Subject: Air-driven gate valve for our CF63 vacuum lines

We build ultra-high-vacuum systems for research labs and need a pneumatic gate valve to shut a chamber off from its pump, or from the next chamber. We expect to order 400 a year.

Both ports bolt to standard CF63 flanges: 114 mm outside, eight M8 on a 92.2 mm circle, with a knife edge for the usual copper gasket. Open, the valve must leave the full 63.5 mm bore of our lines clear. Our frames allow 75 mm from face to face, and 340 mm from the rim of the port to the far end of the actuator. Please keep it under 6 kg, because it often hangs on the pipework.

The lines run in the 10⁻¹⁰ mbar range. We bake them at 180 °C with the valve open, or 130 °C with it shut. The actuator stays outside the heating jacket, in room air.

We have compressed air at 5 to 7 bar and supply the four-way solenoid valve. Shut, the valve must hold one atmosphere from either side, and must stay shut if the air fails. We level the pressures before opening. It should close within 3 seconds and give our 24 V controller a contact that says "shut".

Expect ten cycles a day, with five years between services. The gate's seal must be replaceable with the valve's body still bolted in the line.

Price matters, but a leak costs us more than the valve does, so aim for the middle of the market.

As usual in this trade, you have machining, sheet metal and welding in house, and outside firms for castings, forgings, mouldings, springs, grinding, coatings and heat treatment.

---

**What the gate has to do**

The gate must cover a 63.5 mm bore, leave it completely, and press a seal hard without dragging it over its seat. One atmosphere on the seal's outside diameter of 71 mm is about 400 N. Squeezing the rubber ring takes up to about 890 N, an estimate to be tested. I design for 1,290 N when the atmosphere pushes the gate off its seat.

At 10⁻¹⁰ mbar with baking, every joint to the outside must be welded or sealed in metal. I allow one elastomer in the vacuum, the gate's ring, because a metal seal would need far more force. I choose FKM for the bake.

**Getting 76 mm of travel out of a short actuator**

The simplest layout has the piston push the gate directly. The stroke is then 76 mm instead of the 16.4 mm I end up with. The cylinder grows by 60 mm, and the neck, which must hold the bellows drawn out, by about 143 mm at the same stroke per fold. The valve would be about 500 mm long, against 340 allowed.

So a crank multiplies the stroke. Its short arm is 13.5 mm and its long arm 64.5 mm. A stroke of 16.4 mm swings it 75°, and a 37.5 mm drive link moves a carriage 75.9 mm. Shut, crank and link stand 5° past straight, so they form a knee that locks.

A sliding shaft seal would be cheaper than a bellows, but it drags air into the vacuum at each stroke. I use an edge-welded 316L bellows with 54 folds, so each fold moves only 0.3 mm.

**Pressing without scuffing**

A wedge could press the gate, but it would slide the ring under load. Instead the gate hangs from the carriage on four 9 mm toggle links. Two rollers near the gate's leading edge meet posts on the end cap. The carriage runs on 4.9 mm, the links rise, and the gate moves 2 mm squarely onto its seat. A return spring folds the links again on opening.

The 64 x 3.5 ring lies in a dovetail 2.55 deep, so it stands 0.95 mm proud and is squeezed 27% when the metal faces meet. During travel it clears the wall by 1.05 mm. Bronze buttons on the carriage touch the wall after 0.7 mm, so the ring still has 0.35 mm.

The load passes through the gate's centre, so the middle pair of links carries nearly all of it: 645 N each, or 40 MPa on a 4 mm pin in a 4 mm link. Four bronze wheels pass it to the rear port flange at about 322 N each. Wheels picked in steps of 0.05 mm on the diameter take up the tolerances of the welded body.

The links stop 5° short of upright. The seal therefore pushes the carriage back with 890 x tan 5° = 78 N, which presses the knee further home and leaves about 42 N at the piston.

**The piston's size**

With dry film on the pivots I estimate 440 N at the piston to seat the gate, and 760 N if friction rises to 0.3. A 40 mm bore gives 630 N at 5 bar, which is too little. A 55 mm bore gives 0.5 x 2,376 = 1,190 N.

**A flat body that survives welding**

A casting risks porosity, and milling a deep, narrow pocket from solid is slow. I bend two half shells from 3 mm 304 sheet and weld them into a tube, 88 x 28 mm outside. The atmosphere on the 82 mm span gives at most 0.75 x 0.1 x 82²/3² = 56 MPa. A 1.5 mm wall would reach 224 MPa, above the proof stress of 205.

The port flanges are turned, and their spigots pass through the wall. One spigot's end is the seat, the other the wheels' track. Knife edges, seat and track are finished after welding, so distortion is cut away. With two 19 mm flanges the faces are 66 mm apart.

The mechanism leaves through the body's end. A round CF joint round an 82 x 22 mm opening would stand far proud of the port faces, so bonnet and body flange are plates of 51 x 114 mm with a flat copper gasket. Twelve M6 bolts at about 9 kN each give 510 N per millimetre of sealing land.

**How the rest is made**

At 400 a year nothing repays a mould or die of its own. Links, crank plates, gasket and neck plate are laser cut, with pivot holes reamed. Gate, carriage, end cap, bonnet and pivot bracket are milled. Shaft, pins, axles, wheels and rollers are turned; the sliding diameters of shaft and link pins are then ground. Pivots pair phosphor bronze with steel, or carry a sputtered dry film, because no oil may enter. The film isn't in the model yet and must be specified on its pieces.

Cylinder, cover and piston are turned 6061, which lets a magnetic switch see the piston's magnet. A thin stainless neck separates them from the hot body. Screws, dowels, O-rings, clips, magnet, the piston's spring, air fittings, switch and hot-surface sign are bought.

**Order of assembly**

1. Weld shells and end cap, then the flanges; finish the sealing faces; leak test.
2. Weld the bush ring to the bonnet, press in the bush and weld on the bellows. Weld the bellows cap to the shaft, pin in the shaft's link, pass the shaft through the bush and weld the cap to the bellows; leak test.
3. Fit pivot bracket and crank. Build the gate into its carriage, choose the wheels, and pin the carriage's drive link to the crank.
4. Press two dowels into the body flange, lay in the gasket, slide the mechanism into the body, and bolt bonnet and neck down together.
5. Fit the cylinder. Screw the piston along the shaft until the knee stands 5° past centre at the piston's stop, then lock it with a nut while a pin spanner holds the piston.
6. Drop in the piston's spring and hold the cover down on it, against about 36 N, while its screws go in; hold it likewise whenever they come out. Fit sign, fittings, collar and switch. Helium test, then fit the studs of the front port.

**Check against the brief**

- CF63 on both faces: met, 114 mm outside with eight M8 on 92.2 mm and a knife edge.
- Clear bore of 63.5 mm: shown on nominal sizes only, to be gauged on each valve. The open gate clears it by 1.2 mm, which an error of 0.2 mm in the piston's setting would use up, and the post corners stand at 31.82 mm radius against 31.75. The tolerances must be summed before release, and the post corners chamfered if they don't fit.
- Face to face 66 mm of 75, length 301 mm of 340, mass 5.2 kg of 6: met.
- 10⁻¹⁰ mbar: to be tested. The FKM ring lets some gas through when the valve is shut. How much must be worked out against the buyer's pumping speed.
- Baking at 180 °C open and 130 °C shut: to be tested. The bellows has little margin in hot 316L, so its fatigue life must be calculated at bake heat, and the foil changed to AM 350 if it falls short. A neck with a 2 mm wall would pass about 0.07 W/K. The shaft passes up to 0.02 and the cylinder sheds about 0.2, so in air at 25 °C the actuator would reach up to 73 °C, over the 60 °C I want there. The neck's wall is therefore 1 mm, which the piston's full thrust at 7 bar loads to only 17 MPa. Halving the 0.07 gives 25 + 155 x 0.055/0.255 = 58 °C, to be measured in a bake. Metal that hot can still burn a resting hand, so the cylinder's cover carries a hot-surface sign.
- Working on 5 bar: to be tested. With good film there is ample force, but at a friction of 0.45 seating would take about 1,120 N, nearly all there is. The film's friction must be measured before the bore is settled.
- One atmosphere either way: to be tested. I estimate that the squeeze falls to 22% in the worse direction. The body wall is only 1.5 mm wide between port spigot and end cap, and relies on the welds on both sides, whose stress has yet to be calculated.
- Shut without air: to be tested. The bellows pushes back with an estimated 9 to 22 N against the knee's 42. With atmosphere behind the gate the links are relieved, and only 42 x 490/890 = 23 N is left, plus seal friction. A softer ring would leave less than the bellows' 22 N, so a spring between cover and piston presses the shut piston home, and I want at least 30 N from it. Five working coils of 1.8 mm wire, 22 mm in mean diameter, give 1.7 N/mm. The spring is 54 mm long when free and 32.9 mm when shut, so it presses with 1.7 x 21.1 = 36 N. It sits in a groove in the piston and in the cover's well. With it an open valve runs shut when its air fails, but does not seal, since seating takes about 440 N.
- Closing within 3 s: to be tested; the 0.45 mm orifices should give about 1.5 s.
- "Shut" contact: to be tested. I estimate only 3.1 mT at the switch when shut, and a reed switch may need 3 mT to close. On opening it would let go only after about 3 mm of piston stroke, when the gate's ring has already left its seat. So I use a two-wire solid-state switch that closes at 2 mT at most, rated 28 V and 40 mA, and 70 °C because of the bake. The collar is set so that it closes 1 mm before the piston's stop, and it is specified to let go within 1 mm more, so within 2 mm of stroke. Both points are to be measured with the piston's spring in place, since its wire is slightly magnetic. This switch costs more, and the controller must tolerate its leakage current, which the buyer has yet to confirm.
- Seal change in the line: open. The mechanism, 81 mm wide, passes the 82 mm opening, but needs up to about 155 mm of free space to come out, and a new copper gasket each time. The 340 mm allowed leaves 39, so I must ask the buyer for the rest.
- Five years at ten cycles a day, about 18,000 cycles: to be tested on bellows and dry film.
- 400 a year: the processes suit it. Price: not costed, so its place in the market is unknown until the pieces are quoted.

Two further points stay open. An open valve that loses its air will run shut without sealing, since the atmosphere pushes on the bellows with about 38 N and the piston's spring adds 64 N, falling to 36 N as it shuts. The buyer must say whether the lines can bear that, also in a 180 °C bake; if not, an air reserve is needed. And from about 185 mm off the port's axis the cylinder stands 2 mm beyond each port face, and the switch collar 9 mm, so nothing flat may lie there. The collar's 84 mm exceeds the frames' 75, so it must be trimmed if they reach that far, another question for the buyer.

design.py (build123d, millimetres) builds the pieces and their assembly, and ends with product, the parts list, where each made piece names the folder of its shop programs. Its other words: bodies: what moves as one, the first standing still; joins: how the copies of a body hold; joints: a tree, each at 0 in the pose drawn; stops: copies that meet at the end of a range; loops: pins that close a linkage; couples: gears, screws, belts and cables; followers: pushed along until they touch; springs: their two ends; order: each copy with the way it comes from, and how far; show: about six seconds of the product at work; yearly: how many are made in a year; spec: the ratings, loads, sizes and flows of such a product; harnesses: wires and cables with their ends, holds and runs, cut to length; tolerances: datums, sizes and fits that matter, by piece. Part 1 of 2:

FILE: design.py
"""Pneumatic UHV gate valve, DN63 CF."""
from math import acos, asin, cos, degrees, radians, sin, sqrt, tan

from build123d import *


# Port flanges: CF63, tapped M8
FLANGE_D, FLANGE_T, PORT_D, FLANGE_CHAMFER = 114, 19, 63.5, 0.8
STUD_CIRCLE, STUDS, STUD_D, STUD_SINK = 92.2, 8, 8, 8.8
RECESS_D, RECESS_DEPTH, KNIFE_D, KNIFE_DEPTH, KNIFE_FLANK, KNIFE_BACK = 82.5, 1.2, 77.2, 0.65, 20, 0.3
LEAK_W = 1.5  # helium test grooves
SEAT_D, FACED_D = 80, 81.5  # the spigots' ends, turned and lapped after welding, are the seat and the loaded wheels' track
KNIFE = [(KNIFE_D - 2 * KNIFE_BACK, -RECESS_DEPTH), (KNIFE_D, -KNIFE_DEPTH),
         (RECESS_D, -KNIFE_DEPTH - (RECESS_D - KNIFE_D) / 2 * tan(radians(KNIFE_FLANK)))]
STUD_L, STUD_OUT, NUT_GAP = 45, 27, 4  # the nuts stand loose until a mating flange is fitted

# Body; x runs from the port's axis toward the actuator. Two bent halves and a cap on their ends
# They are welded right through over a copper mandrel, with a root gap of 0.5 that the shrinkage closes, and ground flush
BODY_W, BODY_T, BODY_R, WALL = 88, 28, 6, 3
BODY_END, MOUTH_X = -44.5, 103
CAP_T, SOCKET, WELD_GAP = 3, 6, 0.1
STITCH_LEG, STITCH_L, STITCH_Z, STITCH_ANGLE = 1.8, 16, 21, 26  # the flanges are welded inside, and stitched outside
ROOM_W, ROOM_T, ROOM_R = BODY_W - 2 * WALL, BODY_T - 2 * WALL, BODY_R - WALL

# Bonnet joint
PLATE_W, PLATE_H, PLATE_R = 51, 114, 4
BODY_FLANGE_T, BONNET_T, NECK_PLATE_T = 13, 12, 3
BOLT_D, BOLT_HOLE, BOLT_L, LONG_BOLT_L = 6, 6.6, 25, 32
BOLT_AF, BOLT_HEAD_H, BOLT_RIM_D, BOLT_RIM_T = 6, 7, 10, 1.8
BOLT_ROW, BOLT_STEPS, END_BOLT = 19.5, (10, 36), (8.5, 51.5)
GASKET_T, GASKET_W, GASKET_PLAY, GASKET_SPREAD, ROOF_DEPTH = 2, 3.4, 0.3, 0.1, 2.5
LAND_IN, LAND_OUT, LAND_H, BITE = 1.2, 1.7, 0.5, 0.2  # two sunk lands bite the copper until the plates meet
LAND_DEPTH = GASKET_T / 2 - BITE
GASKET_RECESS = LAND_DEPTH + LAND_H
DOWELS, DOWEL_OUT = [(-BOLT_ROW, -23), (BOLT_ROW, -23)], 4  # the bonnet goes on one way only, land over land
BOLTS = [(a * BOLT_ROW, b * z) for a in (-1, 1) for b in (-1, 1) for z in BOLT_STEPS]
BOLTS += [(a * END_BOLT[0], b * END_BOLT[1]) for b in (1, -1) for a in (-1, 1)]
BONNET_X = MOUTH_X + BODY_FLANGE_T
ROOF_X, NECK_X = BONNET_X + ROOF_DEPTH, BONNET_X + BONNET_T

# Neck and feedthrough
OFFSET, NECK_D, NECK_L, NECK_FLANGE_D, NECK_FLANGE_T = 23, 33, 53, 51, 4.5  # a wall of 1 keeps the bake's heat from the cylinder
NECK_SHOULDER = (35, 1)  # seats on the neck plate
NECK_CIRCLE, NECK_SCREWS = 43, 6
NECK_BORE, NECK_SPIGOT, VENT_D, VENT_AT = 31, 34, 2, 38
NECK_SUNK = 1.5  # the neck's weld lies in this step under the plate; the bore is finished afterwards
WELL_D, WELL_DEPTH, RING_SPIGOT, RING_PILOT, RING_L = 21, 4.5, 19, 5, 7
BUSH_D, BUSH_L, BUSH_AT, BUSH_MOUTH, BUSH_VENT = 16, 8, -2, 16.4, 1.1
BELLOWS_OD, BELLOWS_ID, BELLOWS_L, BELLOWS_CAP_T = 29, 14.5, 23, 3
LIP_T, LIP_GROOVE = 0.4, (1.1, 25)  # thin lips take the welds of the foil
CYLINDER_X = NECK_X + NECK_L

# Air cylinder
CYLINDER_D, CYLINDER_L, CONE_L, COVER_T, COVER_CHAMFER = 70, 54.5, 5.5, 8.5, 0.8
AIR_PORTS, AIR_D, SPOT_D, SPOT_DEPTH = (9.5, 47.5), 5, 10, 0.5
BORE_D, BASE_T, STROKE, PILOT_L, ROD_HOLE = 55, 13.5, 16.4, 2, 10.3
MOUTH_D, MOUTH_AT, LEAD_L = 56.4, 44, 2  # the piston's ring passes the outer port in this wider mouth
AIRWAY_D, AIRWAY_R, AIR_THREAD = 3, 22, 6
PISTON_D, SKIRT_L, HUB_D, HUB_L, PISTON_SOCKET = 54.6, 14, 20, 0.5, 10.5
HOLD_D, HOLD_DEPTH, HOLD_SPAN = 4.2, 5, 33  # a pin spanner holds the piston against its jam nut
WEAR_AT, WEAR_W, WEAR_T = 7, 3, 1.5
MAGNET = (44, 54, 5)
COVER_CIRCLE, COVER_SCREWS, COVER_SINK, COVER_SPIGOT, COVER_RECESS, NUT_WELL = 62, 6, 3.5, 5, 46, (25, 6.5)
SIGN_D, SIGN_T = 40, 0.3  # the hot-surface sign lies flush in the cover
PISTON_L = CYLINDER_L - BASE_T - STROKE  # drawn out, the piston's boss is level with the cylinder's rim
# A spring presses the shut piston home with 36 N; it stands in a groove in the piston and in the cover's nut well
PUSH_WIRE, PUSH_D, PUSH_COILS, PUSH_GROOVE, PUSH_DEPTH = 1.8, 22, 7, (19, 25), 10
PUSH_L = PUSH_DEPTH + STROKE + NUT_WELL[1]

# O-rings as bore and cord; their grooves as start, width and floor diameter
PISTON_RING, PISTON_GROOVE = (50, 2.5), (2.2, 3.4, 50.8)
ROD_RING, ROD_GROOVE = (10, 2), (7, 2.65, 13.3)
TOP_GROOVE = (2, *ROD_GROOVE[1:])
COVER_RING, COVER_GROOVE = (53, 1.5), (-3.2, 2, 54)
# A dovetail keeps the gate's ring, of 70 Shore: squeezed 27% with the gate on the seat, 22% with 1 bar against it
GATE_RING, DOVETAIL_W, DOVETAIL_DEPTH, DOVETAIL_ANGLE, GATE_VENT = (64, 3.5), 6, 2.55, 60, 6.2
SEAL_D, UNDERCUT = sum(GATE_RING), DOVETAIL_DEPTH / tan(radians(DOVETAIL_ANGLE))

# Switch collar
COLLAR_AT, COLLAR_T, COLLAR_W, COLLAR_CORNER = 16.5, 13, 84, 20.5
NOTCH_W, NOTCH_DEPTH = 12, 8
EAR_END, EAR_ROOT, SLIT_AT, SLIT_W, CLAMP_R = -16, 35.5, -8, 1.5, 38.7
SWITCH_AT, SWITCH_D = -34, 5
SWITCH_L = 25  # the collar is slid until the switch closes 1 before the piston's stop
SWITCH_OUT, SWITCH_STEP = 3, 5  # the collar steps down round the switch's end, so that its leads come out in the open

# Fits
RUN, SLIP, END_PLAY, EDGE_PLAY, GUIDE_PLAY = 0.05, 0.1, 0.2, 0.5, 0.7
TIGHT, BUSH_TIGHT, PIN_PLAY = 0.03, 0.06, 0.03

# Gate and carriage; y from the body's middle plane toward the rear
GATE_D, GATE_T, LUG_TOP, GATE_RELIEF = 76, 5, 2, (27, 0.8)
GATE_FACE = -ROOM_T / 2
GATE_BACK = GATE_FACE + GATE_T
DOWEL_D, DOWEL_L, CROSS_SHAFT_L, GATE_PIN_Y, IDLER_X = 4, 10, 45, -2, -26
DOWEL_HOLE, PIVOT_HOLE = DOWEL_D - TIGHT, DOWEL_D + PIN_PLAY
LUG_W, NOSE_LUG_W, LUG_GAP = 8, 7, 12
TOGGLE_L, TOGGLE_W, TOGGLE_T, LIFT = 9, 7, 4, 2
LEAN = 5  # the links stop short of upright, so that the seal presses the knee home
# The wheels are picked in steps of 0.05 on this diameter to set the squeeze
WHEEL_D, WHEEL_W, WHEEL_X, WHEEL_RECESS, WHEEL_RELIEF, WHEEL_GAP = 14.5, 8.5, (-11, 11), (6.5, 2), 4.5, 0.5
NOSE_D, NOSE_W, POST_W = 7.5, 7, 6
ARM_IN, CARRIAGE_BACK, BAR_X, CARRIAGE_R = CROSS_SHAFT_L / 2 + END_PLAY, 10.5, (6.5, 19), 2.2
EAR_W, EAR_OUT, EAR_BACK, ARM_HOLE, LINK_ROOM = 6, 39.5, 1, 8.5, 17.5
GUIDE_X, GUIDE_D, GUIDE_TIP, GUIDE_JOURNAL, GUIDE_SHANK = (-34.5, 22), 6, (1, 1.5), 3.5, 3
EDGE_D, EDGE_W = 8, 3.7
AXLE_PRESS, AXLE_COLLAR_D, AXLE_TIP = 5.5, 6, 2
CARRIAGE_FRONT, WHEEL_Y = GATE_BACK + LIFT, (ROOM_T - WHEEL_D) / 2
TOGGLE_X, TOGGLE_Y = TOGGLE_L * sin(radians(LEAN)), GATE_PIN_Y + TOGGLE_L * cos(radians(LEAN))
TOGGLE_Z = CROSS_SHAFT_L / 2 - TOGGLE_T
LUG_END, ARM_OUT = TOGGLE_Z - END_PLAY, TOGGLE_Z + DOWEL_L  # the toggle pins are pressed flush with the arms
AXLE_COLLAR_T, AXLE_VENT_Z = WHEEL_GAP + WHEEL_RECESS[1] - SLIP, ARM_OUT - AXLE_PRESS - VENT_D / 2
AXLE_SEAT = WHEEL_GAP + WHEEL_W + SLIP
GUIDE_Z, GUIDE_H = (ROOM_W - EDGE_D) / 2 - EDGE_PLAY, ROOM_T / 2 + CARRIAGE_FRONT - GUIDE_PLAY
NOSE_Z, POST_H = LUG_END - NOSE_W, IDLER_X - NOSE_D / 2 - BODY_END
FOLD = degrees(acos(cos(radians(LEAN)) - LIFT / TOGGLE_L)) - LEAN
SPRING_WIRE, SPRING_R, SPRING_PITCH, SPRING_WRAP, SPRING_LEGS, SPRING_LEAN = 1.2, 3, 1.4, 2594, (9, 13), 2.6
SPRING_H = SPRING_PITCH * SPRING_WRAP / 360

# Knee linkage
CRANK_L, CRANK_ARM, CRANK_T, LINK_L, LINK_T, OVER_CENTRE = 64.5, 13.5, 2.5, 37.5, 3, 5
EYE_R, PIVOT_R, BELLY_AT, BELLY_R, PIVOT_Z, WRIST_X = 4.5, 5, 16, 7.5, 35, 12.5
PIN_D, SHAFT_LINK_L = 5, 15
CHEEK = (LINK_T + END_PLAY) / 2
PIN_GRIP, PIN_HEAD_D, PIN_HEAD_T, PIN_TIP = 2 * (CHEEK + CRANK_T), 6.5, 1.5, 2
FOOT_W, FOOT_H, FOOT_T, FOOT_R, FOOT_Z, FOOT_SCREWS = 21, 6, 3, 2.5, 37.2, 15
SPAN = sqrt(CRANK_L**2 + LINK_L**2 + 2 * CRANK_L * LINK_L * cos(radians(OVER_CENTRE)))
PIVOT_X = WRIST_X + sqrt(SPAN**2 - PIVOT_Z**2)
CRANK_ANGLE = 180 + degrees(asin(PIVOT_Z / SPAN) - asin(LINK_L * sin(radians(OVER_CENTRE)) / SPAN))
SWING = 2 * degrees(asin(STROKE / 2 / CRANK_ARM))
ARM_ANGLE = 270 - SWING / 2 - CRANK_ANGLE  # from the long arm to the short one
ARM_END = (CRANK_ARM * cos(radians(ARM_ANGLE)), CRANK_ARM * sin(radians(ARM_ANGLE)))
YOKE_X, YOKE_Z = PIVOT_X - STROKE / 2, PIVOT_Z - CRANK_ARM * cos(radians(SWING / 2))
SHAFT_LINK_ANGLE = degrees(asin((OFFSET - YOKE_Z) / SHAFT_LINK_L))
CLEVIS_X = YOKE_X + SHAFT_LINK_L * cos(radians(SHAFT_LINK_ANGLE))
KNEE, OPEN_KNEE = [(PIVOT_X + CRANK_L * cos(radians(a)), PIVOT_Z + CRANK_L * sin(radians(a)))
                   for a in (CRANK_ANGLE, CRANK_ANGLE + SWING)]
TRAVEL = OPEN_KNEE[0] - sqrt(LINK_L**2 - OPEN_KNEE[1]**2) - WRIST_X

# Shaft, measured from the shoulder that seats the bellows cap
# The piston is screwed along it until the knee passes its centre, and locked by a jam nut
SHAFT_D, ROD_D, ROD_L, ROD_LEAD_D, CLEVIS_DEPTH = 12, 10, 45, 8.8, 9.5
NUT_D, NUT_PITCH, RELIEF_D, RELIEF_W, SHAFT_TIP = 8, 1.25, 6.2, 2.5, 66.5
PISTON_X, SHAFT_X = CYLINDER_X + BASE_T, NECK_X + RING_L + BELLOWS_L
SHAFT_L = round(SHAFT_X - CLEVIS_X + EYE_R, 1)

# Standard parts: socket screws as head, key and clearance hole; E-clips as groove, outside and thickness
SCREW = {3: (5.5, 2.5, 3.4), 4: (7, 3, 4.5)}
NUT_AF, NUT_H, JAM_NUT_H, WASHER, LOCK_WASHER = 13, 6.8, 4, (8.4, 16, 1.6), (3.2, 5.5, 0.45)
CLIP, CLIP_PLAY = (3.2, 7, 0.6), 0.1
# Blind threads as diameter, core, thread depth and drilled depth
FOOT_TAP, NECK_TAP, COVER_TAP = (3, 2.5, 6, 7), (4, 3.3, 9, 10.5), (3, 2.5, 8, 9.5)

UP, DOWN = (Align.CENTER, Align.CENTER, Align.MIN), (Align.CENTER, Align.CENTER, Align.MAX)
SIDES = (-1, 1)


def half_section(*points):
    """The sketch of a turned piece, from diameters and heights."""
    with BuildSketch(Plane.XZ) as sketch:
        Polygon(*[(d / 2, z) for d, z in points], align=None)
    return sketch.sketch


def groove_section(start, width, floor, mouth):
    return half_section((floor, start), (mouth, start), (mouth, start + width), (floor, start + width))


def room_outline(grown=0):
    """The inside of the body, seen along the travel."""
    with BuildSketch() as sketch:
        RectangleRounded(ROOM_T + 2 * grown, ROOM_W + 2 * grown, ROOM_R + grown)
    return sketch.sketch


def land_outline(z):
    with BuildSketch(Plane.XY.offset(z)) as sketch:
        add(room_outline(LAND_OUT))
        add(room_outline(LAND_IN), mode=Mode.SUBTRACT)
    return sketch.sketch


def gasket_recess():
    """The same in body flange and bonnet: it centres the gasket and guards the land."""
    with BuildPart(mode=Mode.PRIVATE) as recess:
        extrude(room_outline(GASKET_W + GASKET_PLAY), GASKET_RECESS)
        extrude(land_outline(LAND_DEPTH), LAND_H, mode=Mode.SUBTRACT)
    return recess.part


def web(a, ra, b, rb):
    """Two eyes and the metal between their tangents."""
    a, b = Vector(a), Vector(b)
    way, lean = (b - a).normalized(), degrees(acos((ra - rb) / (b - a).length))
    left, right = way.rotate(Axis.Z, lean), way.rotate(Axis.Z, -lean)
    with BuildSketch() as sketch:
        with BuildLine():
            ThreePointArc(a + left * ra, a - way * ra, a + right * ra)
            Line(a + right * ra, b + right * rb)
            ThreePointArc(b + right * rb, b + way * rb, b + left * rb)
            Line(b + left * rb, a + left * ra)
        make_face()
    return sketch.sketch


def blind_thread(d, core, depth, drilled):
    with BuildPart(mode=Mode.PRIVATE) as hole:
        Cylinder(d / 2, depth, align=DOWN)
        Cylinder(core / 2, drilled, align=DOWN)
    return hole.part


def make_body_half():
    length = MOUTH_X + SOCKET - BODY_END - CAP_T
    with BuildPart() as half:
        with BuildSketch(Plane.YZ.offset(BODY_END + CAP_T)):
            with Locations((0, BODY_T / 2)):
                RectangleRounded(BODY_W, BODY_T, BODY_R)
                RectangleRounded(ROOM_W, ROOM_T, ROOM_R, mode=Mode.SUBTRACT)
        extrude(amount=length)
        split(bisect_by=Plane.XY.offset(BODY_T / 2), keep=Keep.BOTTOM)
        Hole((SEAT_D + WELD_GAP) / 2)
        with Locations((0, 0, WALL)):  # the weld's edge lies flat all round
            Cylinder(FACED_D / 2, ROOM_R, align=UP, mode=Mode.SUBTRACT)
    return half.part


def make_port_flange():
    with BuildPart() as flange:
        Cylinder(FLANGE_D / 2, FLANGE_T, align=DOWN)
        chamfer(flange.edges().filter_by(GeomType.CIRCLE), FLANGE_CHAMFER)
        Cylinder(SEAT_D / 2, FLANGE_T + WALL, align=DOWN)
        Hole(PORT_D / 2)
        revolve(half_section((0, 0), (0, -RECESS_DEPTH), *KNIFE, (RECESS_D, 0)), mode=Mode.SUBTRACT)
        with PolarLocations(STUD_CIRCLE / 2, STUDS, 180 / STUDS):
            CounterSinkHole(STUD_D / 2, STUD_SINK / 2, counter_sink_angle=90)
        with BuildSketch():
            Rectangle(FLANGE_D, LEAK_W)
            Circle(RECESS_D / 2, mode=Mode.SUBTRACT)
        extrude(amount=-RECESS_DEPTH, mode=Mode.SUBTRACT)
    return flange.part


def make_end_cap():
    with BuildPart() as cap:
        extrude(room_outline(WALL), CAP_T)
        with GridLocations(0, 2 * NOSE_Z + NOSE_W, 1, 2):  # posts stop the nose rollers
            Box(POST_W, NOSE_W, POST_H, align=UP)
    return cap.part


def make_body_flange():
    with BuildPart() as flange:
        with BuildSketch():
            RectangleRounded(PLATE_W, PLATE_H, PLATE_R)
        extrude(amount=BODY_FLANGE_T)
        add(Location((0, 0, BODY_FLANGE_T), (180, 0, 0)) * gasket_recess(), mode=Mode.SUBTRACT)
        extrude(room_outline(), BODY_FLANGE_T, mode=Mode.SUBTRACT)
        extrude(room_outline(WALL + WELD_GAP), SOCKET, mode=Mode.SUBTRACT)
        with Locations(*BOLTS):
            Hole(BOLT_D / 2)
        with Locations(*[(*p, BODY_FLANGE_T) for p in DOWELS]):
            Hole(DOWEL_HOLE / 2, DOWEL_L - DOWEL_OUT)
    return flange.part


def make_stitch(radius=0):
    """A short fillet weld in the corner on the X side of the origin: straight, or round a flange of this radius."""
    with BuildPart() as stitch:
        with BuildSketch(Plane.XZ):
            Polygon((0, 0), (STITCH_LEG, 0), (0, STITCH_LEG), align=None)
        if radius:
            revolve(axis=Axis((-radius, 0, 0), (0, 0, -1)), revolution_arc=degrees(STITCH_L / radius))
        else:
            extrude(amount=STITCH_L)
    return stitch.part


def make_bonnet_gasket(bitten=True):
    with BuildPart() as gasket:
        extrude(room_outline(GASKET_W + GASKET_SPREAD * bitten), GASKET_T)
        extrude(room_outline(), GASKET_T, mode=Mode.SUBTRACT)
        if bitten:
            for z in (0, GASKET_T - BITE):
                extrude(land_outline(z), BITE, mode=Mode.SUBTRACT)
    return gasket.part


def make_bonnet():
    with BuildPart() as bonnet:
        with BuildSketch():
            RectangleRounded(PLATE_W, PLATE_H, PLATE_R)
        extrude(amount=BONNET_T)
        add(gasket_recess(), mode=Mode.SUBTRACT)
        extrude(room_outline(), ROOF_DEPTH, mode=Mode.SUBTRACT)
        with BuildSketch():  # the test grooves end outside the land
            Rectangle(LEAK_W, PLATE_H)
            add(room_outline(GASKET_W), mode=Mode.SUBTRACT)
        extrude(amount=RECESS_DEPTH, mode=Mode.SUBTRACT)
        with Locations((0, OFFSET)):
            Hole(RING_SPIGOT / 2)
            Cylinder(WELL_D / 2, ROOF_DEPTH + WELL_DEPTH, align=UP, mode=Mode.SUBTRACT)
        with Locations(*BOLTS):
            Hole(BOLT_HOLE / 2)
        with Locations(*DOWELS):
            Hole((DOWEL_D + SLIP) / 2, DOWEL_OUT + 1)
        with Locations(*[Location((s * FOOT_SCREWS / 2, FOOT_Z, ROOF_DEPTH), (180, 0, 0)) for s in SIDES]):
            add(blind_thread(*FOOT_TAP), mode=Mode.SUBTRACT)
    return bonnet.part


def make_bush_ring():
    with BuildPart() as ring:
        Cylinder((NECK_BORE - RUN) / 2, RING_PILOT, align=UP)
        chamfer(ring.edges().sort_by(Axis.Z)[-1], 0.5)
        Cylinder(BELLOWS_OD / 2, RING_L, align=UP)
        Cylinder((RING_SPIGOT - SLIP) / 2, BONNET_T - ROOF_DEPTH - WELL_DEPTH, align=DOWN)
        Hole(BELLOWS_ID / 2)
        for d, z in ((BUSH_D, BUSH_AT + BUSH_L), (BUSH_MOUTH, BUSH_AT)):  # the bush seats on a shoulder, clear of the weld
            with Locations((0, 0, z)):
                Cylinder(d / 2, BONNET_T, align=DOWN, mode=Mode.SUBTRACT)
        revolve(groove_section(RING_L - LIP_T - LIP_GROOVE[0], *LIP_GROOVE, NECK_BORE), mode=Mode.SUBTRACT)
    return ring.part


def make_shaft_bush():
    with BuildPart() as bush:
        Cylinder((BUSH_D + BUSH_TIGHT) / 2, BUSH_L, align=UP)
        Hole((SHAFT_D + BUSH_TIGHT) / 2)  # the bore closes as the bush is pressed in
        chamfer(bush.edges().filter_by(GeomType.CIRCLE), 0.3)
        split(bisect_by=Plane.YZ.offset(BUSH_D / 2 - BUSH_VENT), keep=Keep.BOTTOM)  # vents the bellows
    return bush.part


def make_ring(bore, outside, length):
    with BuildPart() as ring:
        Cylinder(outside / 2, length, align=UP)
        Hole(bore / 2)
    return ring.part


def make_bellows():
    return make_ring(BELLOWS_ID, BELLOWS_OD, BELLOWS_L)


def make_bellows_cap():
    with BuildPart() as cap:
        Cylinder(BELLOWS_OD / 2, BELLOWS_CAP_T, align=UP)
        Hole(ROD_D / 2)
        revolve(groove_section(LIP_T, *LIP_GROOVE, NECK_BORE), mode=Mode.SUBTRACT)
    return cap.part


def make_nose_roller():
    return make_ring(PIVOT_HOLE, NOSE_D, NOSE_W)


def make_edge_roller():
    return make_ring(GUIDE_JOURNAL, EDGE_D, EDGE_W)


def make_wheel():
    with BuildPart() as wheel:
        Cylinder(WHEEL_D / 2, WHEEL_W, align=UP)
        chamfer(wheel.edges().filter_by(GeomType.CIRCLE), 0.2)
        Hole(PIVOT_HOLE / 2)
        Hole(WHEEL_RECESS[0] / 2, WHEEL_RECESS[1])
        with Locations((0, 0, WHEEL_W)):  # only the middle of the bore bears, so the tread lies flat on its track
            Hole(WHEEL_RELIEF / 2, WHEEL_RECESS[1])
    return wheel.part


def make_shaft():
    with BuildPart() as shaft:
        Cylinder((SHAFT_D - RUN) / 2, SHAFT_L, align=DOWN)
        revolve(half_section((0, 0), (ROD_D - RUN, 0), (ROD_D - RUN, ROD_L - LEAD_L), (ROD_LEAD_D, ROD_L), (0, ROD_L)))
        Cylinder(NUT_D / 2, SHAFT_TIP, align=UP)
        ends = shaft.edges().sort_by(Axis.Z)
        chamfer([ends[0], ends[-1]], 0.8)
        revolve(groove_section(ROD_L, RELIEF_W, RELIEF_D, SHAFT_D), mode=Mode.SUBTRACT)
        with Locations((0, 0, -SHAFT_L)):
            Box(2 * CHEEK, SHAFT_D, CLEVIS_DEPTH, align=UP, mode=Mode.SUBTRACT)
        with Locations(Location((0, 0, CLEVIS_X - SHAFT_X), (0, 90, 0))):
            Hole((PIN_D - TIGHT) / 2)
    return shaft.part


def make_pivot_bracket():
    height, eye = ROOF_X - PIVOT_X, PIVOT_Z - FOOT_Z
    with BuildPart() as bracket:
        with BuildSketch():
            RectangleRounded(FOOT_W, FOOT_H, FOOT_R)
        extrude(amount=FOOT_T)
        with BuildSketch(Plane.YZ):
            with Locations((eye, height)):
                Circle(PIVOT_R)
                Rectangle(2 * PIVOT_R, height, align=(Align.CENTER, Align.MAX))
                Circle(PIN_D / 2, mode=Mode.SUBTRACT)
        extrude(amount=LINK_T / 2, both=True)
        with GridLocations(FOOT_SCREWS, 0, 2, 1):
            Hole(SCREW[3][2] / 2)
    return bracket.part


def make_crank_plate():
    with BuildPart() as plate:
        with BuildSketch():
            add(web((0, 0), PIVOT_R, (BELLY_AT, 0), BELLY_R))
            add(web((BELLY_AT, 0), BELLY_R, (CRANK_L, 0), EYE_R))
            add(web((0, 0), PIVOT_R, ARM_END, EYE_R))
        extrude(amount=CRANK_T)
        with Locations((0, 0), ARM_END, (CRANK_L, 0)):
            Hole(PIN_D / 2)
    return plate.part


def make_link(length, width, thickness, hole):
    with BuildPart() as link:
        with BuildSketch():
            SlotCenterPoint((length / 2, 0), (0, 0), width)
        extrude(amount=thickness)
        with Locations((0, 0), (length, 0)):
            Hole(hole / 2)
    return link.part


def make_drive_link():
    return make_link(LINK_L, 2 * EYE_R, LINK_T, PIN_D)


def make_shaft_link():
    return make_link(SHAFT_LINK_L, 2 * EYE_R, LINK_T, PIN_D + PIN_PLAY)


def make_toggle_link():
    return make_link(TOGGLE_L, TOGGLE_W, TOGGLE_T, PIVOT_HOLE)


def make_link_pin():
    with BuildPart() as pin:
        Cylinder((PIN_D - RUN) / 2, PIN_GRIP + PIN_TIP, align=UP)
        Cylinder(PIN_HEAD_D / 2, PIN_HEAD_T, align=DOWN)
        chamfer(pin.edges().sort_by(Axis.Z)[-1], 0.4)
        revolve(groove_section(PIN_GRIP + END_PLAY, CLIP[2] + CLIP_PLAY, CLIP[0], PIN_D), mode=Mode.SUBTRACT)
    return pin.part


def make_carriage():
    nose, tail = GUIDE_X[0] - EAR_W / 2, GUIDE_X[1] + EAR_W / 2
    with BuildPart() as carriage:
        with BuildSketch(Plane.XY.offset(CARRIAGE_FRONT)) as plan:
            side = [(BAR_X[1], ARM_IN), (tail, ARM_OUT), (tail, EAR_OUT), (tail - EAR_W, EAR_OUT),
                    (tail - EAR_W, ARM_OUT), (nose + EAR_W, ARM_OUT), (nose + EAR_W, EAR_OUT), (nose, EAR_OUT),
                    (nose, ARM_IN), (BAR_X[0], ARM_IN)]
            Polygon(*side, *[(x, -y) for x, y in reversed(side)], align=None)
            fillet(plan.vertices(), CARRIAGE_R)
        extrude(amount=CARRIAGE_BACK - CARRIAGE_FRONT)
        with Locations((0, 0, CHEEK)):  # room for the drive link
            Box(-2 * nose, 2 * LINK_ROOM, ROOM_T, align=DOWN, mode=Mode.SUBTRACT)
        with Locations(*[(0, s * EAR_OUT, EAR_BACK) for s in SIDES]):  # clears the wheels and the body's corners
            Box(-2 * nose, 2 * (EAR_OUT - ARM_OUT), ROOM_T, align=UP, mode=Mode.SUBTRACT)
        with Locations((WRIST_X, 0, CARRIAGE_BACK)):
            CounterBoreHole(PIN_D / 2, (PIN_HEAD_D + 0.5) / 2, CARRIAGE_BACK + CHEEK - PIN_GRIP)
        with Locations(*[(x, s * GUIDE_Z) for x in GUIDE_X for s in SIDES]):
            Hole(GUIDE_SHANK / 2)
        with BuildSketch(*[Plane.XZ.offset(s * ARM_OUT) for s in SIDES]):
            with Locations(*[(x + TOGGLE_X, TOGGLE_Y) for x in (IDLER_X, 0)], *[(x, WHEEL_Y) for x in WHEEL_X]):
                Circle(DOWEL_HOLE / 2)
        extrude(amount=ARM_HOLE, both=True, mode=Mode.SUBTRACT)
        with Locations(*[(WHEEL_X[1], s * AXLE_VENT_Z, CARRIAGE_BACK) for s in SIDES]):  # vents the blind axle holes
            Hole(VENT_D / 2, CARRIAGE_BACK - WHEEL_Y)
    return carriage.part


def make_wheel_axle():
    with BuildPart() as axle:
        Cylinder(DOWEL_D / 2, AXLE_PRESS, align=DOWN)
        Cylinder(AXLE_COLLAR_D / 2, AXLE_COLLAR_T, align=UP)
        Cylinder((PIVOT_HOLE - RUN) / 2, AXLE_SEAT + AXLE_TIP, align=UP)
        ends = axle.edges().sort_by(Axis.Z)
        chamfer([ends[0], ends[-1]], 0.3)
        revolve(groove_section(AXLE_SEAT, CLIP[2] + CLIP_PLAY, CLIP[0], AXLE_COLLAR_D), mode=Mode.SUBTRACT)
    return axle.part


def make_guide_button():
    """The axle of an edge roller; its tip keeps the gate's ring off the front wall, and passes outside the seal's track."""
    head = -EDGE_W - END_PLAY
    with BuildPart() as button:
        revolve(half_section((0, -GUIDE_H), (GUIDE_TIP[0], -GUIDE_H), (GUIDE_D, GUIDE_TIP[1] - GUIDE_H), (GUIDE_D, head), (0, head)))
        Cylinder((GUIDE_JOURNAL - RUN) / 2, -head, align=DOWN)
        Cylinder((GUIDE_SHANK + TIGHT) / 2, EAR_BACK - CARRIAGE_FRONT, align=UP)
        chamfer(button.edges().sort_by(Axis.Z)[-1], 0.3)
    return button.part


def make_gate():
    floor, mouth = GATE_FACE + DOVETAIL_DEPTH, DOVETAIL_W - 2 * UNDERCUT
    with BuildPart() as gate:
        with Locations((0, 0, GATE_FACE)):
            Cylinder(GATE_D / 2, GATE_T, align=UP)
        chamfer(gate.edges().sort_by(Axis.Z)[0], 0.3)
        revolve(half_section((SEAL_D - mouth, GATE_FACE), (SEAL_D + mouth, GATE_FACE), (SEAL_D + DOVETAIL_W, floor),
                             (SEAL_D - DOVETAIL_W, floor)), mode=Mode.SUBTRACT)
        with Locations((-SEAL_D / 2, 0, GATE_FACE)):  # lets the cutter in, and vents both corners of the groove
            Hole(GATE_VENT / 2, DOVETAIL_DEPTH)
        with Locations((GATE_RELIEF[0] + GATE_D / 2, 0, GATE_BACK)):  # clears the crank when open
            Box(GATE_D, GATE_D, GATE_RELIEF[1], align=DOWN, mode=Mode.SUBTRACT)
        with BuildSketch(Plane.XY.offset(GATE_BACK)):  # the cross shafts float in these lugs, between the carriage's arms
            Rectangle(LUG_W, 2 * LUG_END)
            Rectangle(LUG_W, LUG_GAP, mode=Mode.SUBTRACT)
            with Locations((IDLER_X, 0)):
                Rectangle(NOSE_LUG_W, 2 * (NOSE_Z - END_PLAY))
        extrude(amount=LUG_TOP - GATE_BACK)
        with Locations(*[Location((x, 0, GATE_PIN_Y), (90, 0, 0)) for x in (IDLER_X, 0)]):
            Hole(PIVOT_HOLE / 2)
    return gate.part


def make_return_spring():
    """One leg lies on the gate's back, the other presses on the carriage's cross bar."""
    with BuildPart() as spring:
        with BuildLine() as wire:
            coil = Helix(SPRING_PITCH, SPRING_H, SPRING_R, center=(0, 0, -SPRING_H / 2))
            first = PolarLine(coil @ 0, SPRING_LEGS[0], -90)
            PolarLine(coil @ 1, SPRING_LEGS[1], SPRING_WRAP + 90)
        with BuildSketch(Plane(first @ 1, z_dir=first % 1)):
            Circle(SPRING_WIRE / 2)
        sweep(path=wire.wire(), is_frenet=True)
    return spring.part


def make_neck_plate():
    with BuildPart() as plate:
        with BuildSketch():
            RectangleRounded(PLATE_W, PLATE_H, PLATE_R)
        extrude(amount=NECK_PLATE_T)
        with Locations((0, OFFSET)):
            Hole(NECK_SPIGOT / 2 + WELD_GAP)
        with Locations(*BOLTS):
            Hole(BOLT_HOLE / 2)
    return plate.part


def make_neck():
    with BuildPart() as neck:
        revolve(half_section((NECK_BORE, NECK_SUNK), (NECK_SPIGOT, NECK_SUNK), (NECK_SPIGOT, NECK_PLATE_T),
                             (NECK_SHOULDER[0], NECK_PLATE_T), (NECK_SHOULDER[0], NECK_PLATE_T + NECK_SHOULDER[1]),
                             (NECK_D, NECK_PLATE_T + NECK_SHOULDER[1]), (NECK_D, NECK_L - NECK_FLANGE_T),
                             (NECK_FLANGE_D, NECK_L - NECK_FLANGE_T),
                             (NECK_FLANGE_D, NECK_L), (NECK_BORE, NECK_L)))
        with PolarLocations(NECK_CIRCLE / 2, NECK_SCREWS):
            Hole(SCREW[4][2] / 2)
        with Locations(Location((0, 0, VENT_AT), (90, 0, 0))):  # the bellows breathes here
            Cylinder(VENT_D / 2, NECK_D, align=UP, mode=Mode.SUBTRACT)
    return neck.part


def make_cylinder():
    spot = CYLINDER_D / 2 - SPOT_DEPTH
    inner, outer = [Location((0, -spot, z), (90, 0, 0)) for z in AIR_PORTS]
    with BuildPart() as cylinder:
        revolve(half_section((ROD_HOLE, -PILOT_L), (NECK_BORE - RUN, -PILOT_L), (NECK_BORE - RUN, 0), (NECK_FLANGE_D, 0),
                             (CYLINDER_D, CONE_L), (CYLINDER_D, CYLINDER_L), (MOUTH_D + 0.7, CYLINDER_L),
                             (MOUTH_D, CYLINDER_L - 1), (MOUTH_D, MOUTH_AT), (BORE_D, MOUTH_AT - LEAD_L), (BORE_D, BASE_T),
                             (ROD_HOLE, BASE_T)))
        chamfer(cylinder.edges().group_by(Axis.Z)[0], 0.5)
        revolve(groove_section(*ROD_GROOVE, 0), mode=Mode.SUBTRACT)
        with Locations(Rot(180, 0, 0)), PolarLocations(NECK_CIRCLE / 2, NECK_SCREWS):
            add(blind_thread(*NECK_TAP), mode=Mode.SUBTRACT)
        with Locations((0, 0, CYLINDER_L)), PolarLocations(COVER_CIRCLE / 2, COVER_SCREWS):
            add(blind_thread(*COVER_TAP), mode=Mode.SUBTRACT)
        with Locations(inner, outer):  # M5 air ports
            Cylinder(SPOT_D / 2, SPOT_DEPTH, align=UP, mode=Mode.SUBTRACT)
        with Locations(outer):
            Hole(AIR_D / 2, spot - AIRWAY_R)
        with Locations(inner):
            add(blind_thread(AIR_D, 4.2, AIR_THREAD, spot - AIRWAY_R + AIRWAY_D), mode=Mode.SUBTRACT)
        with Locations((0, -AIRWAY_R, BASE_T)):
            Hole(AIRWAY_D / 2, BASE_T - AIR_PORTS[0])
    return cylinder.part


def make_piston():
    with BuildPart() as piston:
        with Locations((0, 0, SKIRT_L)):
            Cylinder(PISTON_D / 2, SKIRT_L - HUB_L, align=DOWN)
        chamfer(piston.edges().filter_by(GeomType.CIRCLE), 0.3)
        Cylinder(HUB_D / 2, HUB_L, align=UP)
        with Locations((0, 0, PISTON_L)):
            Cylinder(MAGNET[0] / 2 - SLIP, PISTON_L - SKIRT_L, align=DOWN)
            Hole(NUT_D / 2)
            with GridLocations(HOLD_SPAN, 0, 2, 1):
                Hole(HOLD_D / 2, HOLD_DEPTH)
        Hole(ROD_D / 2, PISTON_SOCKET)
        chamfer(piston.edges().group_by(Axis.Z)[0].sort_by(SortBy.LENGTH)[0], 0.4)
        revolve(groove_section(*TOP_GROOVE, 0), mode=Mode.SUBTRACT)
        revolve(groove_section(*PISTON_GROOVE, BORE_D), mode=Mode.SUBTRACT)
        revolve(groove_section(WEAR_AT, WEAR_W, BORE_D - 2 * WEAR_T, BORE_D), mode=Mode.SUBTRACT)
        revolve(groove_section(PISTON_L - PUSH_DEPTH, PUSH_DEPTH, *PUSH_GROOVE), mode=Mode.SUBTRACT)
    return piston.part


def make_cover():
    with BuildPart() as cover:
        Cylinder(CYLINDER_D / 2, COVER_T, align=UP)
        chamfer(cover.edges().sort_by(Axis.Z)[-1], COVER_CHAMFER)
        Cylinder((MOUTH_D - SLIP) / 2, COVER_SPIGOT, align=DOWN)
        Cylinder(COVER_RECESS / 2, COVER_SPIGOT, align=DOWN, mode=Mode.SUBTRACT)
        Hole(NUT_WELL[0] / 2, NUT_WELL[1])
        revolve(groove_section(*COVER_GROOVE, MOUTH_D), mode=Mode.SUBTRACT)
        with Locations((0, 0, COVER_T)):
            Cylinder(SIGN_D / 2 + SLIP, SIGN_T, align=DOWN, mode=Mode.SUBTRACT)
        with Locations((0, 0, COVER_T)), PolarLocations(COVER_CIRCLE / 2, COVER_SCREWS):
            CounterBoreHole(SCREW[3][2] / 2, 3, COVER_SINK)
    return cover.part


def make_switch_collar():
    half, cut = COLLAR_W / 2, COLLAR_W / 2 - COLLAR_CORNER
    with BuildPart() as collar:
        with BuildSketch():
            Polygon((SWITCH_AT + SWITCH_STEP, half), (SWITCH_AT + SWITCH_STEP, half - SWITCH_OUT),
                    (-half, half - SWITCH_OUT), (-half, -cut), (EAR_ROOT - half - cut, -EAR_ROOT), (EAR_END, -EAR_ROOT),
                    (EAR_END, -half), (cut, -half), (half, -cut), (half, cut), (cut, half), align=None)
            Circle((CYLINDER_D + RUN) / 2, mode=Mode.SUBTRACT)
            with Locations((SLIT_AT, -half)):
                Rectangle(SLIT_W, half, mode=Mode.SUBTRACT)
        extrude(amount=COLLAR_T)
        with BuildSketch(Plane.YZ):  # the notch clears a fitting if the collar is turned toward one
            SlotOverall(2 * NOTCH_DEPTH, NOTCH_W, rotation=90)
        extrude(amount=half, mode=Mode.SUBTRACT)
        with Locations(Location((SWITCH_AT, half, COLLAR_T / 2), (-90, 0, 0))):
            Hole((SWITCH_D + SLIP) / 2, SWITCH_L)
        with Locations(Location((SLIT_AT, -CLAMP_R, COLLAR_T / 2), (0, -90, 0))):
            Cylinder(SCREW[3][2] / 2, SLIT_AT - EAR_END, align=UP, mode=Mode.SUBTRACT)
            add(blind_thread(3, 2.5, 10, 12), mode=Mode.SUBTRACT)
    return collar.part


# Bought parts
def make_pin(d, length, lead, align=UP):
    with BuildPart() as pin:
        Cylinder(d / 2, length, align=align)
        chamfer(pin.edges().filter_by(GeomType.CIRCLE), lead)
    return pin.part


def make_socket_screw(d, length, vented=False):
    head, key, _ = SCREW[d]
    with BuildPart() as screw:
        Cylinder(head / 2, d, align=UP)
        Cylinder(d / 2, length, align=DOWN)
        ends = screw.edges().sort_by(Axis.Z)
        chamfer([ends[0], ends[-1]], d / 10)
        with BuildSketch(Plane.XY.offset(d)):
            RegularPolygon(key / 2, 6, major_radius=False)
        extrude(amount=-0.55 * d, mode=Mode.SUBTRACT)
        if vented:
            Hole(d / 6)
    return screw.part


def make_bonnet_bolt(length):
    with BuildPart() as bolt:
        with BuildSketch():
            for turn in (0, 30):
                RegularPolygon(BOLT_AF / 2, 6, major_radius=False, rotation=turn)
        extrude(amount=BOLT_HEAD_H)
        revolve(half_section((0, -length), (BOLT_D - 1.2, -length), (BOLT_D, 0.6 - length), (BOLT_D, 0), (BOLT_RIM_D, 0),
                             (BOLT_RIM_D, BOLT_RIM_T), (0, BOLT_RIM_T + BOLT_RIM_D / 2 * tan(radians(30)))))
    return bolt.part


def make_nut(height):
    with BuildPart() as nut:
        with BuildSketch():
            RegularPolygon(NUT_AF / 2, 6, major_radius=False)
        extrude(amount=height)
        revolve(half_section((0, 0), (NUT_AF - 0.4, 0), (NUT_AF + 3, 1), (NUT_AF + 3, height - 1),
                             (NUT_AF - 0.4, height), (0, height)), mode=Mode.INTERSECT)
        Hole(NUT_D / 2)
    return nut.part


def make_e_clip(groove, outside, thickness):
    with BuildPart() as clip:
        with BuildSketch():
            Circle(outside / 2)
            Circle(groove / 2, mode=Mode.SUBTRACT)
            Rectangle(outside, 0.85 * groove, align=(Align.MIN, Align.CENTER), mode=Mode.SUBTRACT)
        extrude(amount=thickness)
    return clip.part


def make_o_ring(bore, cord):
    with BuildPart() as ring:
        Torus((bore + cord) / 2, cord / 2)
    return ring.part


def make_piston_spring():
    """Drawn evenly wound, at its length in the shut valve."""
    height = PUSH_L - PUSH_WIRE
    with BuildPart() as spring:
        with BuildLine() as wire:
            coil = Helix(height / PUSH_COILS, height, PUSH_D / 2, center=(0, 0, PUSH_WIRE / 2))
        with BuildSketch(Plane(coil @ 0, z_dir=coil % 0)):
            Circle(PUSH_WIRE / 2)
        sweep(path=wire.wire(), is_frenet=True)
    return spring.part


def make_hot_sign():
    with BuildPart() as sign:
        Cylinder(SIGN_D / 2, SIGN_T, align=UP)
    return sign.part


def make_air_fitting():
    with BuildPart() as fitting:
        Cylinder(AIR_D / 2, 4.5, align=DOWN)
        Cylinder(3.9, 12.5, align=UP)
        for z, flats, height in ((0, 8, 4), (5.5, 9, 6.5)):  # body and compression nut
            with BuildSketch(Plane.XY.offset(z)):
                RegularPolygon(flats / 2, 6, major_radius=False)
            extrude(amount=height)
        Hole(1.25, 7)
        with Locations((0, 0, 12.5)):  # the orifice
            CounterBoreHole(0.45 / 2, 1.25, 4.5)
    return fitting.part


def at(x, y=0, z=0):
    """A point of the product, from the middle of the port."""
    return [x, y, FLANGE_D / 2 + z]


def along_x(x, y=0, z=0, way=1):
    return Plane(at(x, y, z), (0, way, 0), (way, 0, 0)).location


def along_y(x, y, z=0, way=1, turn=0):
    return Plane(at(x, y, z), (1, 0, 0), (0, way, 0)).location * Rot(0, 0, turn)


def along_z(x, y, z, way, turn=0):
    return Location(at(x, y, way * z), (0, 0, turn)) * Rot(90 - 90 * way, 0, 0)


def on_shaft(x):
    return along_x(x, 0, OFFSET)


def middle(groove):
    return groove[0] + groove[1] / 2

FACE_Y = BODY_T / 2 + FLANGE_T
COVER_X, COLLAR_X = CYLINDER_X + CYLINDER_L, CYLINDER_X + COLLAR_AT
SWITCH_X = COLLAR_X + COLLAR_T / 2
CRANK_PINS = [(PIVOT_X, PIVOT_Z), (YOKE_X, YOKE_Z), KNEE]
TOGGLES = [(x, s) for x in (IDLER_X, 0) for s in SIDES]
GUIDES = [(x, s * GUIDE_Z) for x in GUIDE_X for s in SIDES]
WHEELS = [(x, s) for x in WHEEL_X for s in SIDES]
SPRING_PLACE = along_z(0, GATE_PIN_Y, 0, 1, SPRING_LEAN - 90)
SPRING_TIPS = [list((SPRING_PLACE * Rot(0, 0, turn) * Pos(SPRING_R, s * leg, s * SPRING_H / 2)).position)
               for s, leg, turn in zip(SIDES, SPRING_LEGS, (0, SPRING_WRAP))]
SWITCH_TOP = at(SWITCH_X, SWITCH_AT, OFFSET + COLLAR_W / 2)
HANK = [[205, -29, 130], [213, -16, 126], [232, -8, 119], [251, -10, 113], [258, -16, 99], [264, -12, 95],
        [265, -8, 102], [255, -6, 116], [238, 12, 129], [231, 12, 129], [232, 7, 123], [249, -4, 117], [262, -2, 99]]

if __name__ == "__main__":
    half, flange, crank, toggle = make_body_half(), make_port_flange(), make_crank_plate(), make_toggle_link()
    link_pin, axle, button = make_link_pin(), make_wheel_axle(), make_guide_button()
    wheel, nose_roller, edge_roller = make_wheel(), make_nose_roller(), make_edge_roller()
    stud, nut, washer = make_pin(STUD_D, STUD_L, 0.6, DOWN), make_nut(NUT_H), make_ring(*WASHER)
    bolt, long_bolt, fitting = make_bonnet_bolt(BOLT_L), make_bonnet_bolt(LONG_BOLT_L), make_air_fitting()
    foot_screw = make_socket_screw(3, 8, vented=True)
    neck_screw, cover_screw = make_socket_screw(4, 12), make_socket_screw(3, 12)
    dowel, clip, lock_washer = make_pin(DOWEL_D, DOWEL_L, 0.3), make_e_clip(*CLIP), make_ring(*LOCK_WASHER)
    cross_shaft, rod_ring = make_pin(DOWEL_D, CROSS_SHAFT_L, 0.3), make_o_ring(*ROD_RING)
    stitch, port_stitch, walls = make_stitch(), make_stitch(FLANGE_D / 2), [along_y(0, s * BODY_T / 2, 0, s) for s in SIDES]
    stud_places = [along_y(0, -FACE_Y, 0, -1) * p for p in PolarLocations(STUD_CIRCLE / 2, STUDS, 180 / STUDS)]
    pin_places = [along_y(x, PIN_GRIP / 2, z, -1) for x, z in CRANK_PINS] + [along_y(WRIST_X, PIN_GRIP - CHEEK, 0, -1)]
    foot_places = [along_x(ROOF_X - FOOT_T, s * FOOT_SCREWS / 2, FOOT_Z, -1) for s in SIDES]
    axle_places = [along_z(x, WHEEL_Y, ARM_OUT, s, 90) for x, s in WHEELS]
    assembly = Compound(children=[
        *[along_y(0, s * BODY_T / 2, 0, -s) * half for s in SIDES],  # Body half
        *[along_y(0, s * FACE_Y, 0, s) * flange for s in SIDES],  # Port flange
        along_x(BODY_END) * make_end_cap(),  # End cap
        along_x(MOUTH_X) * make_body_flange(),  # Body flange
        *[p * Location((MOUTH_X, s * STITCH_Z - STITCH_L / 2), 180) * stitch for p in walls for s in SIDES],  # Body stitch
        *[p * Rot(0, 0, s * STITCH_ANGLE + degrees(STITCH_L / FLANGE_D)) * Pos(FLANGE_D / 2, 0) * port_stitch
          for p in walls for s in SIDES],  # Port stitch
        *[along_x(BONNET_X + DOWEL_OUT, *p, -1) * dowel for p in DOWELS],  # Bonnet dowel
        *[p * Pos(0, 0, STUD_OUT) * stud for p in stud_places],  # Stud
        *[p * Pos(0, 0, NUT_GAP) * nut for p in stud_places],  # Stud nut
        stud_places[2] * washer,  # Stud washer
        along_x(BONNET_X - GASKET_T / 2) * make_bonnet_gasket(),  # Bonnet gasket
        along_x(BONNET_X) * make_bonnet(),  # Bonnet
        *[along_x(NECK_X + NECK_PLATE_T, *p) * bolt for p in BOLTS[:-2]],  # Bonnet bolt
        *[along_x(NECK_X + NECK_PLATE_T, *p) * long_bolt for p in BOLTS[-2:]],  # Long bonnet bolt
        on_shaft(NECK_X) * make_bush_ring(),  # Bush ring
        on_shaft(NECK_X + BUSH_AT) * make_shaft_bush(),  # Shaft bush
        on_shaft(NECK_X + RING_L) * make_bellows(),  # Bellows
        on_shaft(SHAFT_X) * make_bellows_cap(),  # Bellows cap
        on_shaft(SHAFT_X) * make_shaft(),  # Shaft
        along_y(YOKE_X, LINK_T / 2, YOKE_Z, -1, SHAFT_LINK_ANGLE) * make_shaft_link(),  # Shaft link
        along_y(CLEVIS_X, -DOWEL_L / 2, OFFSET) * make_pin(PIN_D, DOWEL_L, 0.3),  # Clevis pin
        along_x(ROOF_X, 0, FOOT_Z, -1) * make_pivot_bracket(),  # Pivot bracket
        *[p * lock_washer for p in foot_places],  # Lock washer
        *[p * Pos(0, 0, LOCK_WASHER[2]) * foot_screw for p in foot_places],  # Bracket screw
        *[along_y(PIVOT_X, y, PIVOT_Z, -1, CRANK_ANGLE) * crank for y in (-CHEEK, CHEEK + CRANK_T)],  # Crank plate
        along_y(KNEE[0], LINK_T / 2, KNEE[1], -1, CRANK_ANGLE + OVER_CENTRE) * make_drive_link(),  # Drive link
        *[p * link_pin for p in pin_places],  # Link pin
        *[p * Location((0, 0, PIN_GRIP + END_PLAY), (0, 0, 90)) * clip for p in pin_places],  # Pin clip
        along_y(0, 0) * make_carriage(),  # Carriage
        *[along_y(x, CARRIAGE_FRONT, z) * button for x, z in GUIDES],  # Guide button
        *[along_y(x, CARRIAGE_FRONT - SLIP, z, -1) * edge_roller for x, z in GUIDES],  # Edge roller
        *[p * axle for p in axle_places],  # Wheel axle
        *[p * Pos(0, 0, WHEEL_GAP) * wheel for p in axle_places],  # Wheel
        *[p * Pos(0, 0, AXLE_SEAT) * clip for p in axle_places],  # Axle clip
        *[along_z(x, GATE_PIN_Y, TOGGLE_Z, s, 90 - LEAN) * toggle for x, s in TOGGLES],  # Toggle link
        *[along_z(x + TOGGLE_X, TOGGLE_Y, TOGGLE_Z, s) * dowel for x, s in TOGGLES],  # Toggle pin
        along_y(0, 0) * make_gate(),  # Gate
        along_y(0, GATE_FACE + DOVETAIL_DEPTH / 2) * make_o_ring(*GATE_RING),  # Gate O-ring
        *[along_z(x, GATE_PIN_Y, -CROSS_SHAFT_L / 2, 1) * cross_shaft for x in (0, IDLER_X)],  # Cross shaft
        *[along_z(IDLER_X, GATE_PIN_Y, NOSE_Z, s) * nose_roller for s in SIDES],  # Nose roller
        SPRING_PLACE * make_return_spring(),  # Return spring
        along_x(NECK_X) * make_neck_plate(),  # Neck plate
        on_shaft(NECK_X) * make_neck(),  # Neck
        *[along_x(CYLINDER_X - NECK_FLANGE_T, 0, OFFSET, -1) * p * neck_screw
          for p in PolarLocations(NECK_CIRCLE / 2, NECK_SCREWS)],  # Neck screw
        on_shaft(CYLINDER_X) * make_cylinder(),  # Cylinder
        on_shaft(CYLINDER_X + middle(ROD_GROOVE)) * rod_ring,  # Shaft O-ring
        on_shaft(PISTON_X) * make_piston(),  # Piston
        on_shaft(PISTON_X + middle(PISTON_GROOVE)) * make_o_ring(*PISTON_RING),  # Piston O-ring
        on_shaft(PISTON_X + middle(TOP_GROOVE)) * rod_ring,  # Shaft top O-ring
        on_shaft(PISTON_X + WEAR_AT + SLIP) * make_ring(BORE_D - 2 * WEAR_T, BORE_D - SLIP, WEAR_W - 2 * SLIP),  # Wear ring
        on_shaft(PISTON_X + SKIRT_L) * make_ring(*MAGNET),  # Magnet
        on_shaft(PISTON_X + PISTON_L) * make_nut(JAM_NUT_H),  # Piston nut
        on_shaft(PISTON_X + PISTON_L - PUSH_DEPTH) * make_piston_spring(),  # Piston spring
        on_shaft(COVER_X + COVER_T - SIGN_T) * make_hot_sign(),  # Hot sign
        on_shaft(COVER_X) * make_cover(),  # Cover
        on_shaft(COVER_X + middle(COVER_GROOVE)) * make_o_ring(*COVER_RING),  # Cover O-ring
        *[on_shaft(COVER_X + COVER_T - COVER_SINK) * p * cover_screw
          for p in PolarLocations(COVER_CIRCLE / 2, COVER_SCREWS)],  # Cover screw
        *[along_z(CYLINDER_X + x, 0, CYLINDER_D / 2 - SPOT_DEPTH - OFFSET, -1) * fitting for x in AIR_PORTS],  # Air fitting
        on_shaft(COLLAR_X) * make_switch_collar(),  # Switch collar
        along_y(SWITCH_X, EAR_END, OFFSET - CLAMP_R, -1) * make_socket_screw(3, 16),  # Collar screw
        along_z(SWITCH_X, SWITCH_AT, OFFSET + COLLAR_W / 2 - SWITCH_L, 1) * make_pin(SWITCH_D, SWITCH_L, 0.3),  # Shut switch
    ])


def copies(piece, count):
    return [f"{piece}-{n + 1}" for n in range(count)]


def made(name, material="stainless steel 304", finish="stainless", **more):
    return {name: {"folder": name.lower().replace(" ", "_"), "material": material, "finish": finish, **more}}


def bought(name, what, material="stainless steel 304", finish="stainless", **more):
    return {name: {"bought": what, "material": material, "finish": finish, **more}}


def o_ring(name, size):
    return bought(name, "ORING {}x{}".format(*size), "rubber FKM", "black rubber")


def dowel_pin(name, d, length):
    return bought(name, f"hardened dowel pin ISO 8734 {d} m6 x {length}", HARD)


def thread(d, pitch, start, end, male=True):
    return [{"male": male, "d": d, "pitch": pitch, "from": [0, 0, start], "to": [0, 0, end]}]


def joint(name, kind, on, moves, point, axis, **more):
    return {"name": name, "type": kind, "on": on, "moves": moves, "at": point, "axis": axis, **more}


def put(names, way=None, travel=30):
    step = {"put": [names] if isinstance(names, str) else names}
    return step | {"from": way, "travel": travel} if way else step


def stretch(name):
    return {"put": [name], "in_place": "opened"}


X, Y, Z, LEFT, FRONT, BELOW = [1, 0, 0], [0, 1, 0], [0, 0, 1], [-1, 0, 0], [0, -1, 0], [0, 0, -1]
HARD, BRONZE, AIR_BAR = "stainless steel 440C", ("phosphor bronze", "bronze"), 7
STRONG = "stainless steel 17-4PH"  # bar bought aged to H1025
VACUUM_WALL = copies("Body half", 2) + copies("Port flange", 2) + [
    "End cap-1", "Body flange-1", "Bonnet gasket-1", "Bonnet-1", "Bush ring-1", "Bellows-1", "Bellows cap-1"]
IN_VACUUM = [c for count, pieces in (
    (1, ("Shaft", "Shaft bush", "Shaft link", "Clevis pin", "Pivot bracket", "Drive link", "Carriage", "Gate", "Gate O-ring",
         "Return spring")),
    (2, ("Bracket screw", "Lock washer", "Crank plate", "Cross shaft", "Nose roller")),
    (4, ("Link pin", "Pin clip", "Guide button", "Edge roller", "Wheel axle", "Wheel", "Axle clip", "Toggle link",
         "Toggle pin"))) for piece in pieces for c in copies(piece, count)]

product = {
    "name": "Pneumatic CF63 vacuum gate valve",
    "yearly": 400,
    "pieces": {
        **made("Body half"), **made("Port flange"), **made("End cap"), **made("Body flange"), **made("Bonnet"),
        **made("Bush ring"), **made("Bellows cap"), **made("Crank plate"),
        **made("Carriage"), **made("Gate"), **made("Neck plate"), **made("Neck"),
        **made("Bonnet gasket", "copper OFHC", "copper", set=True),  # bought annealed; the bonnet bolts set it
        **made("Shaft bush", *BRONZE), **made("Guide button", *BRONZE), **made("Nose roller", *BRONZE), **made("Wheel", *BRONZE),
        **made("Shaft link", *BRONZE), **made("Drive link", *BRONZE), **made("Toggle link", *BRONZE),
        **made("Bellows", "stainless steel 316L"),
        **made("Shaft", STRONG, threads=thread(NUT_D, NUT_PITCH, ROD_L + RELIEF_W, SHAFT_TIP)),
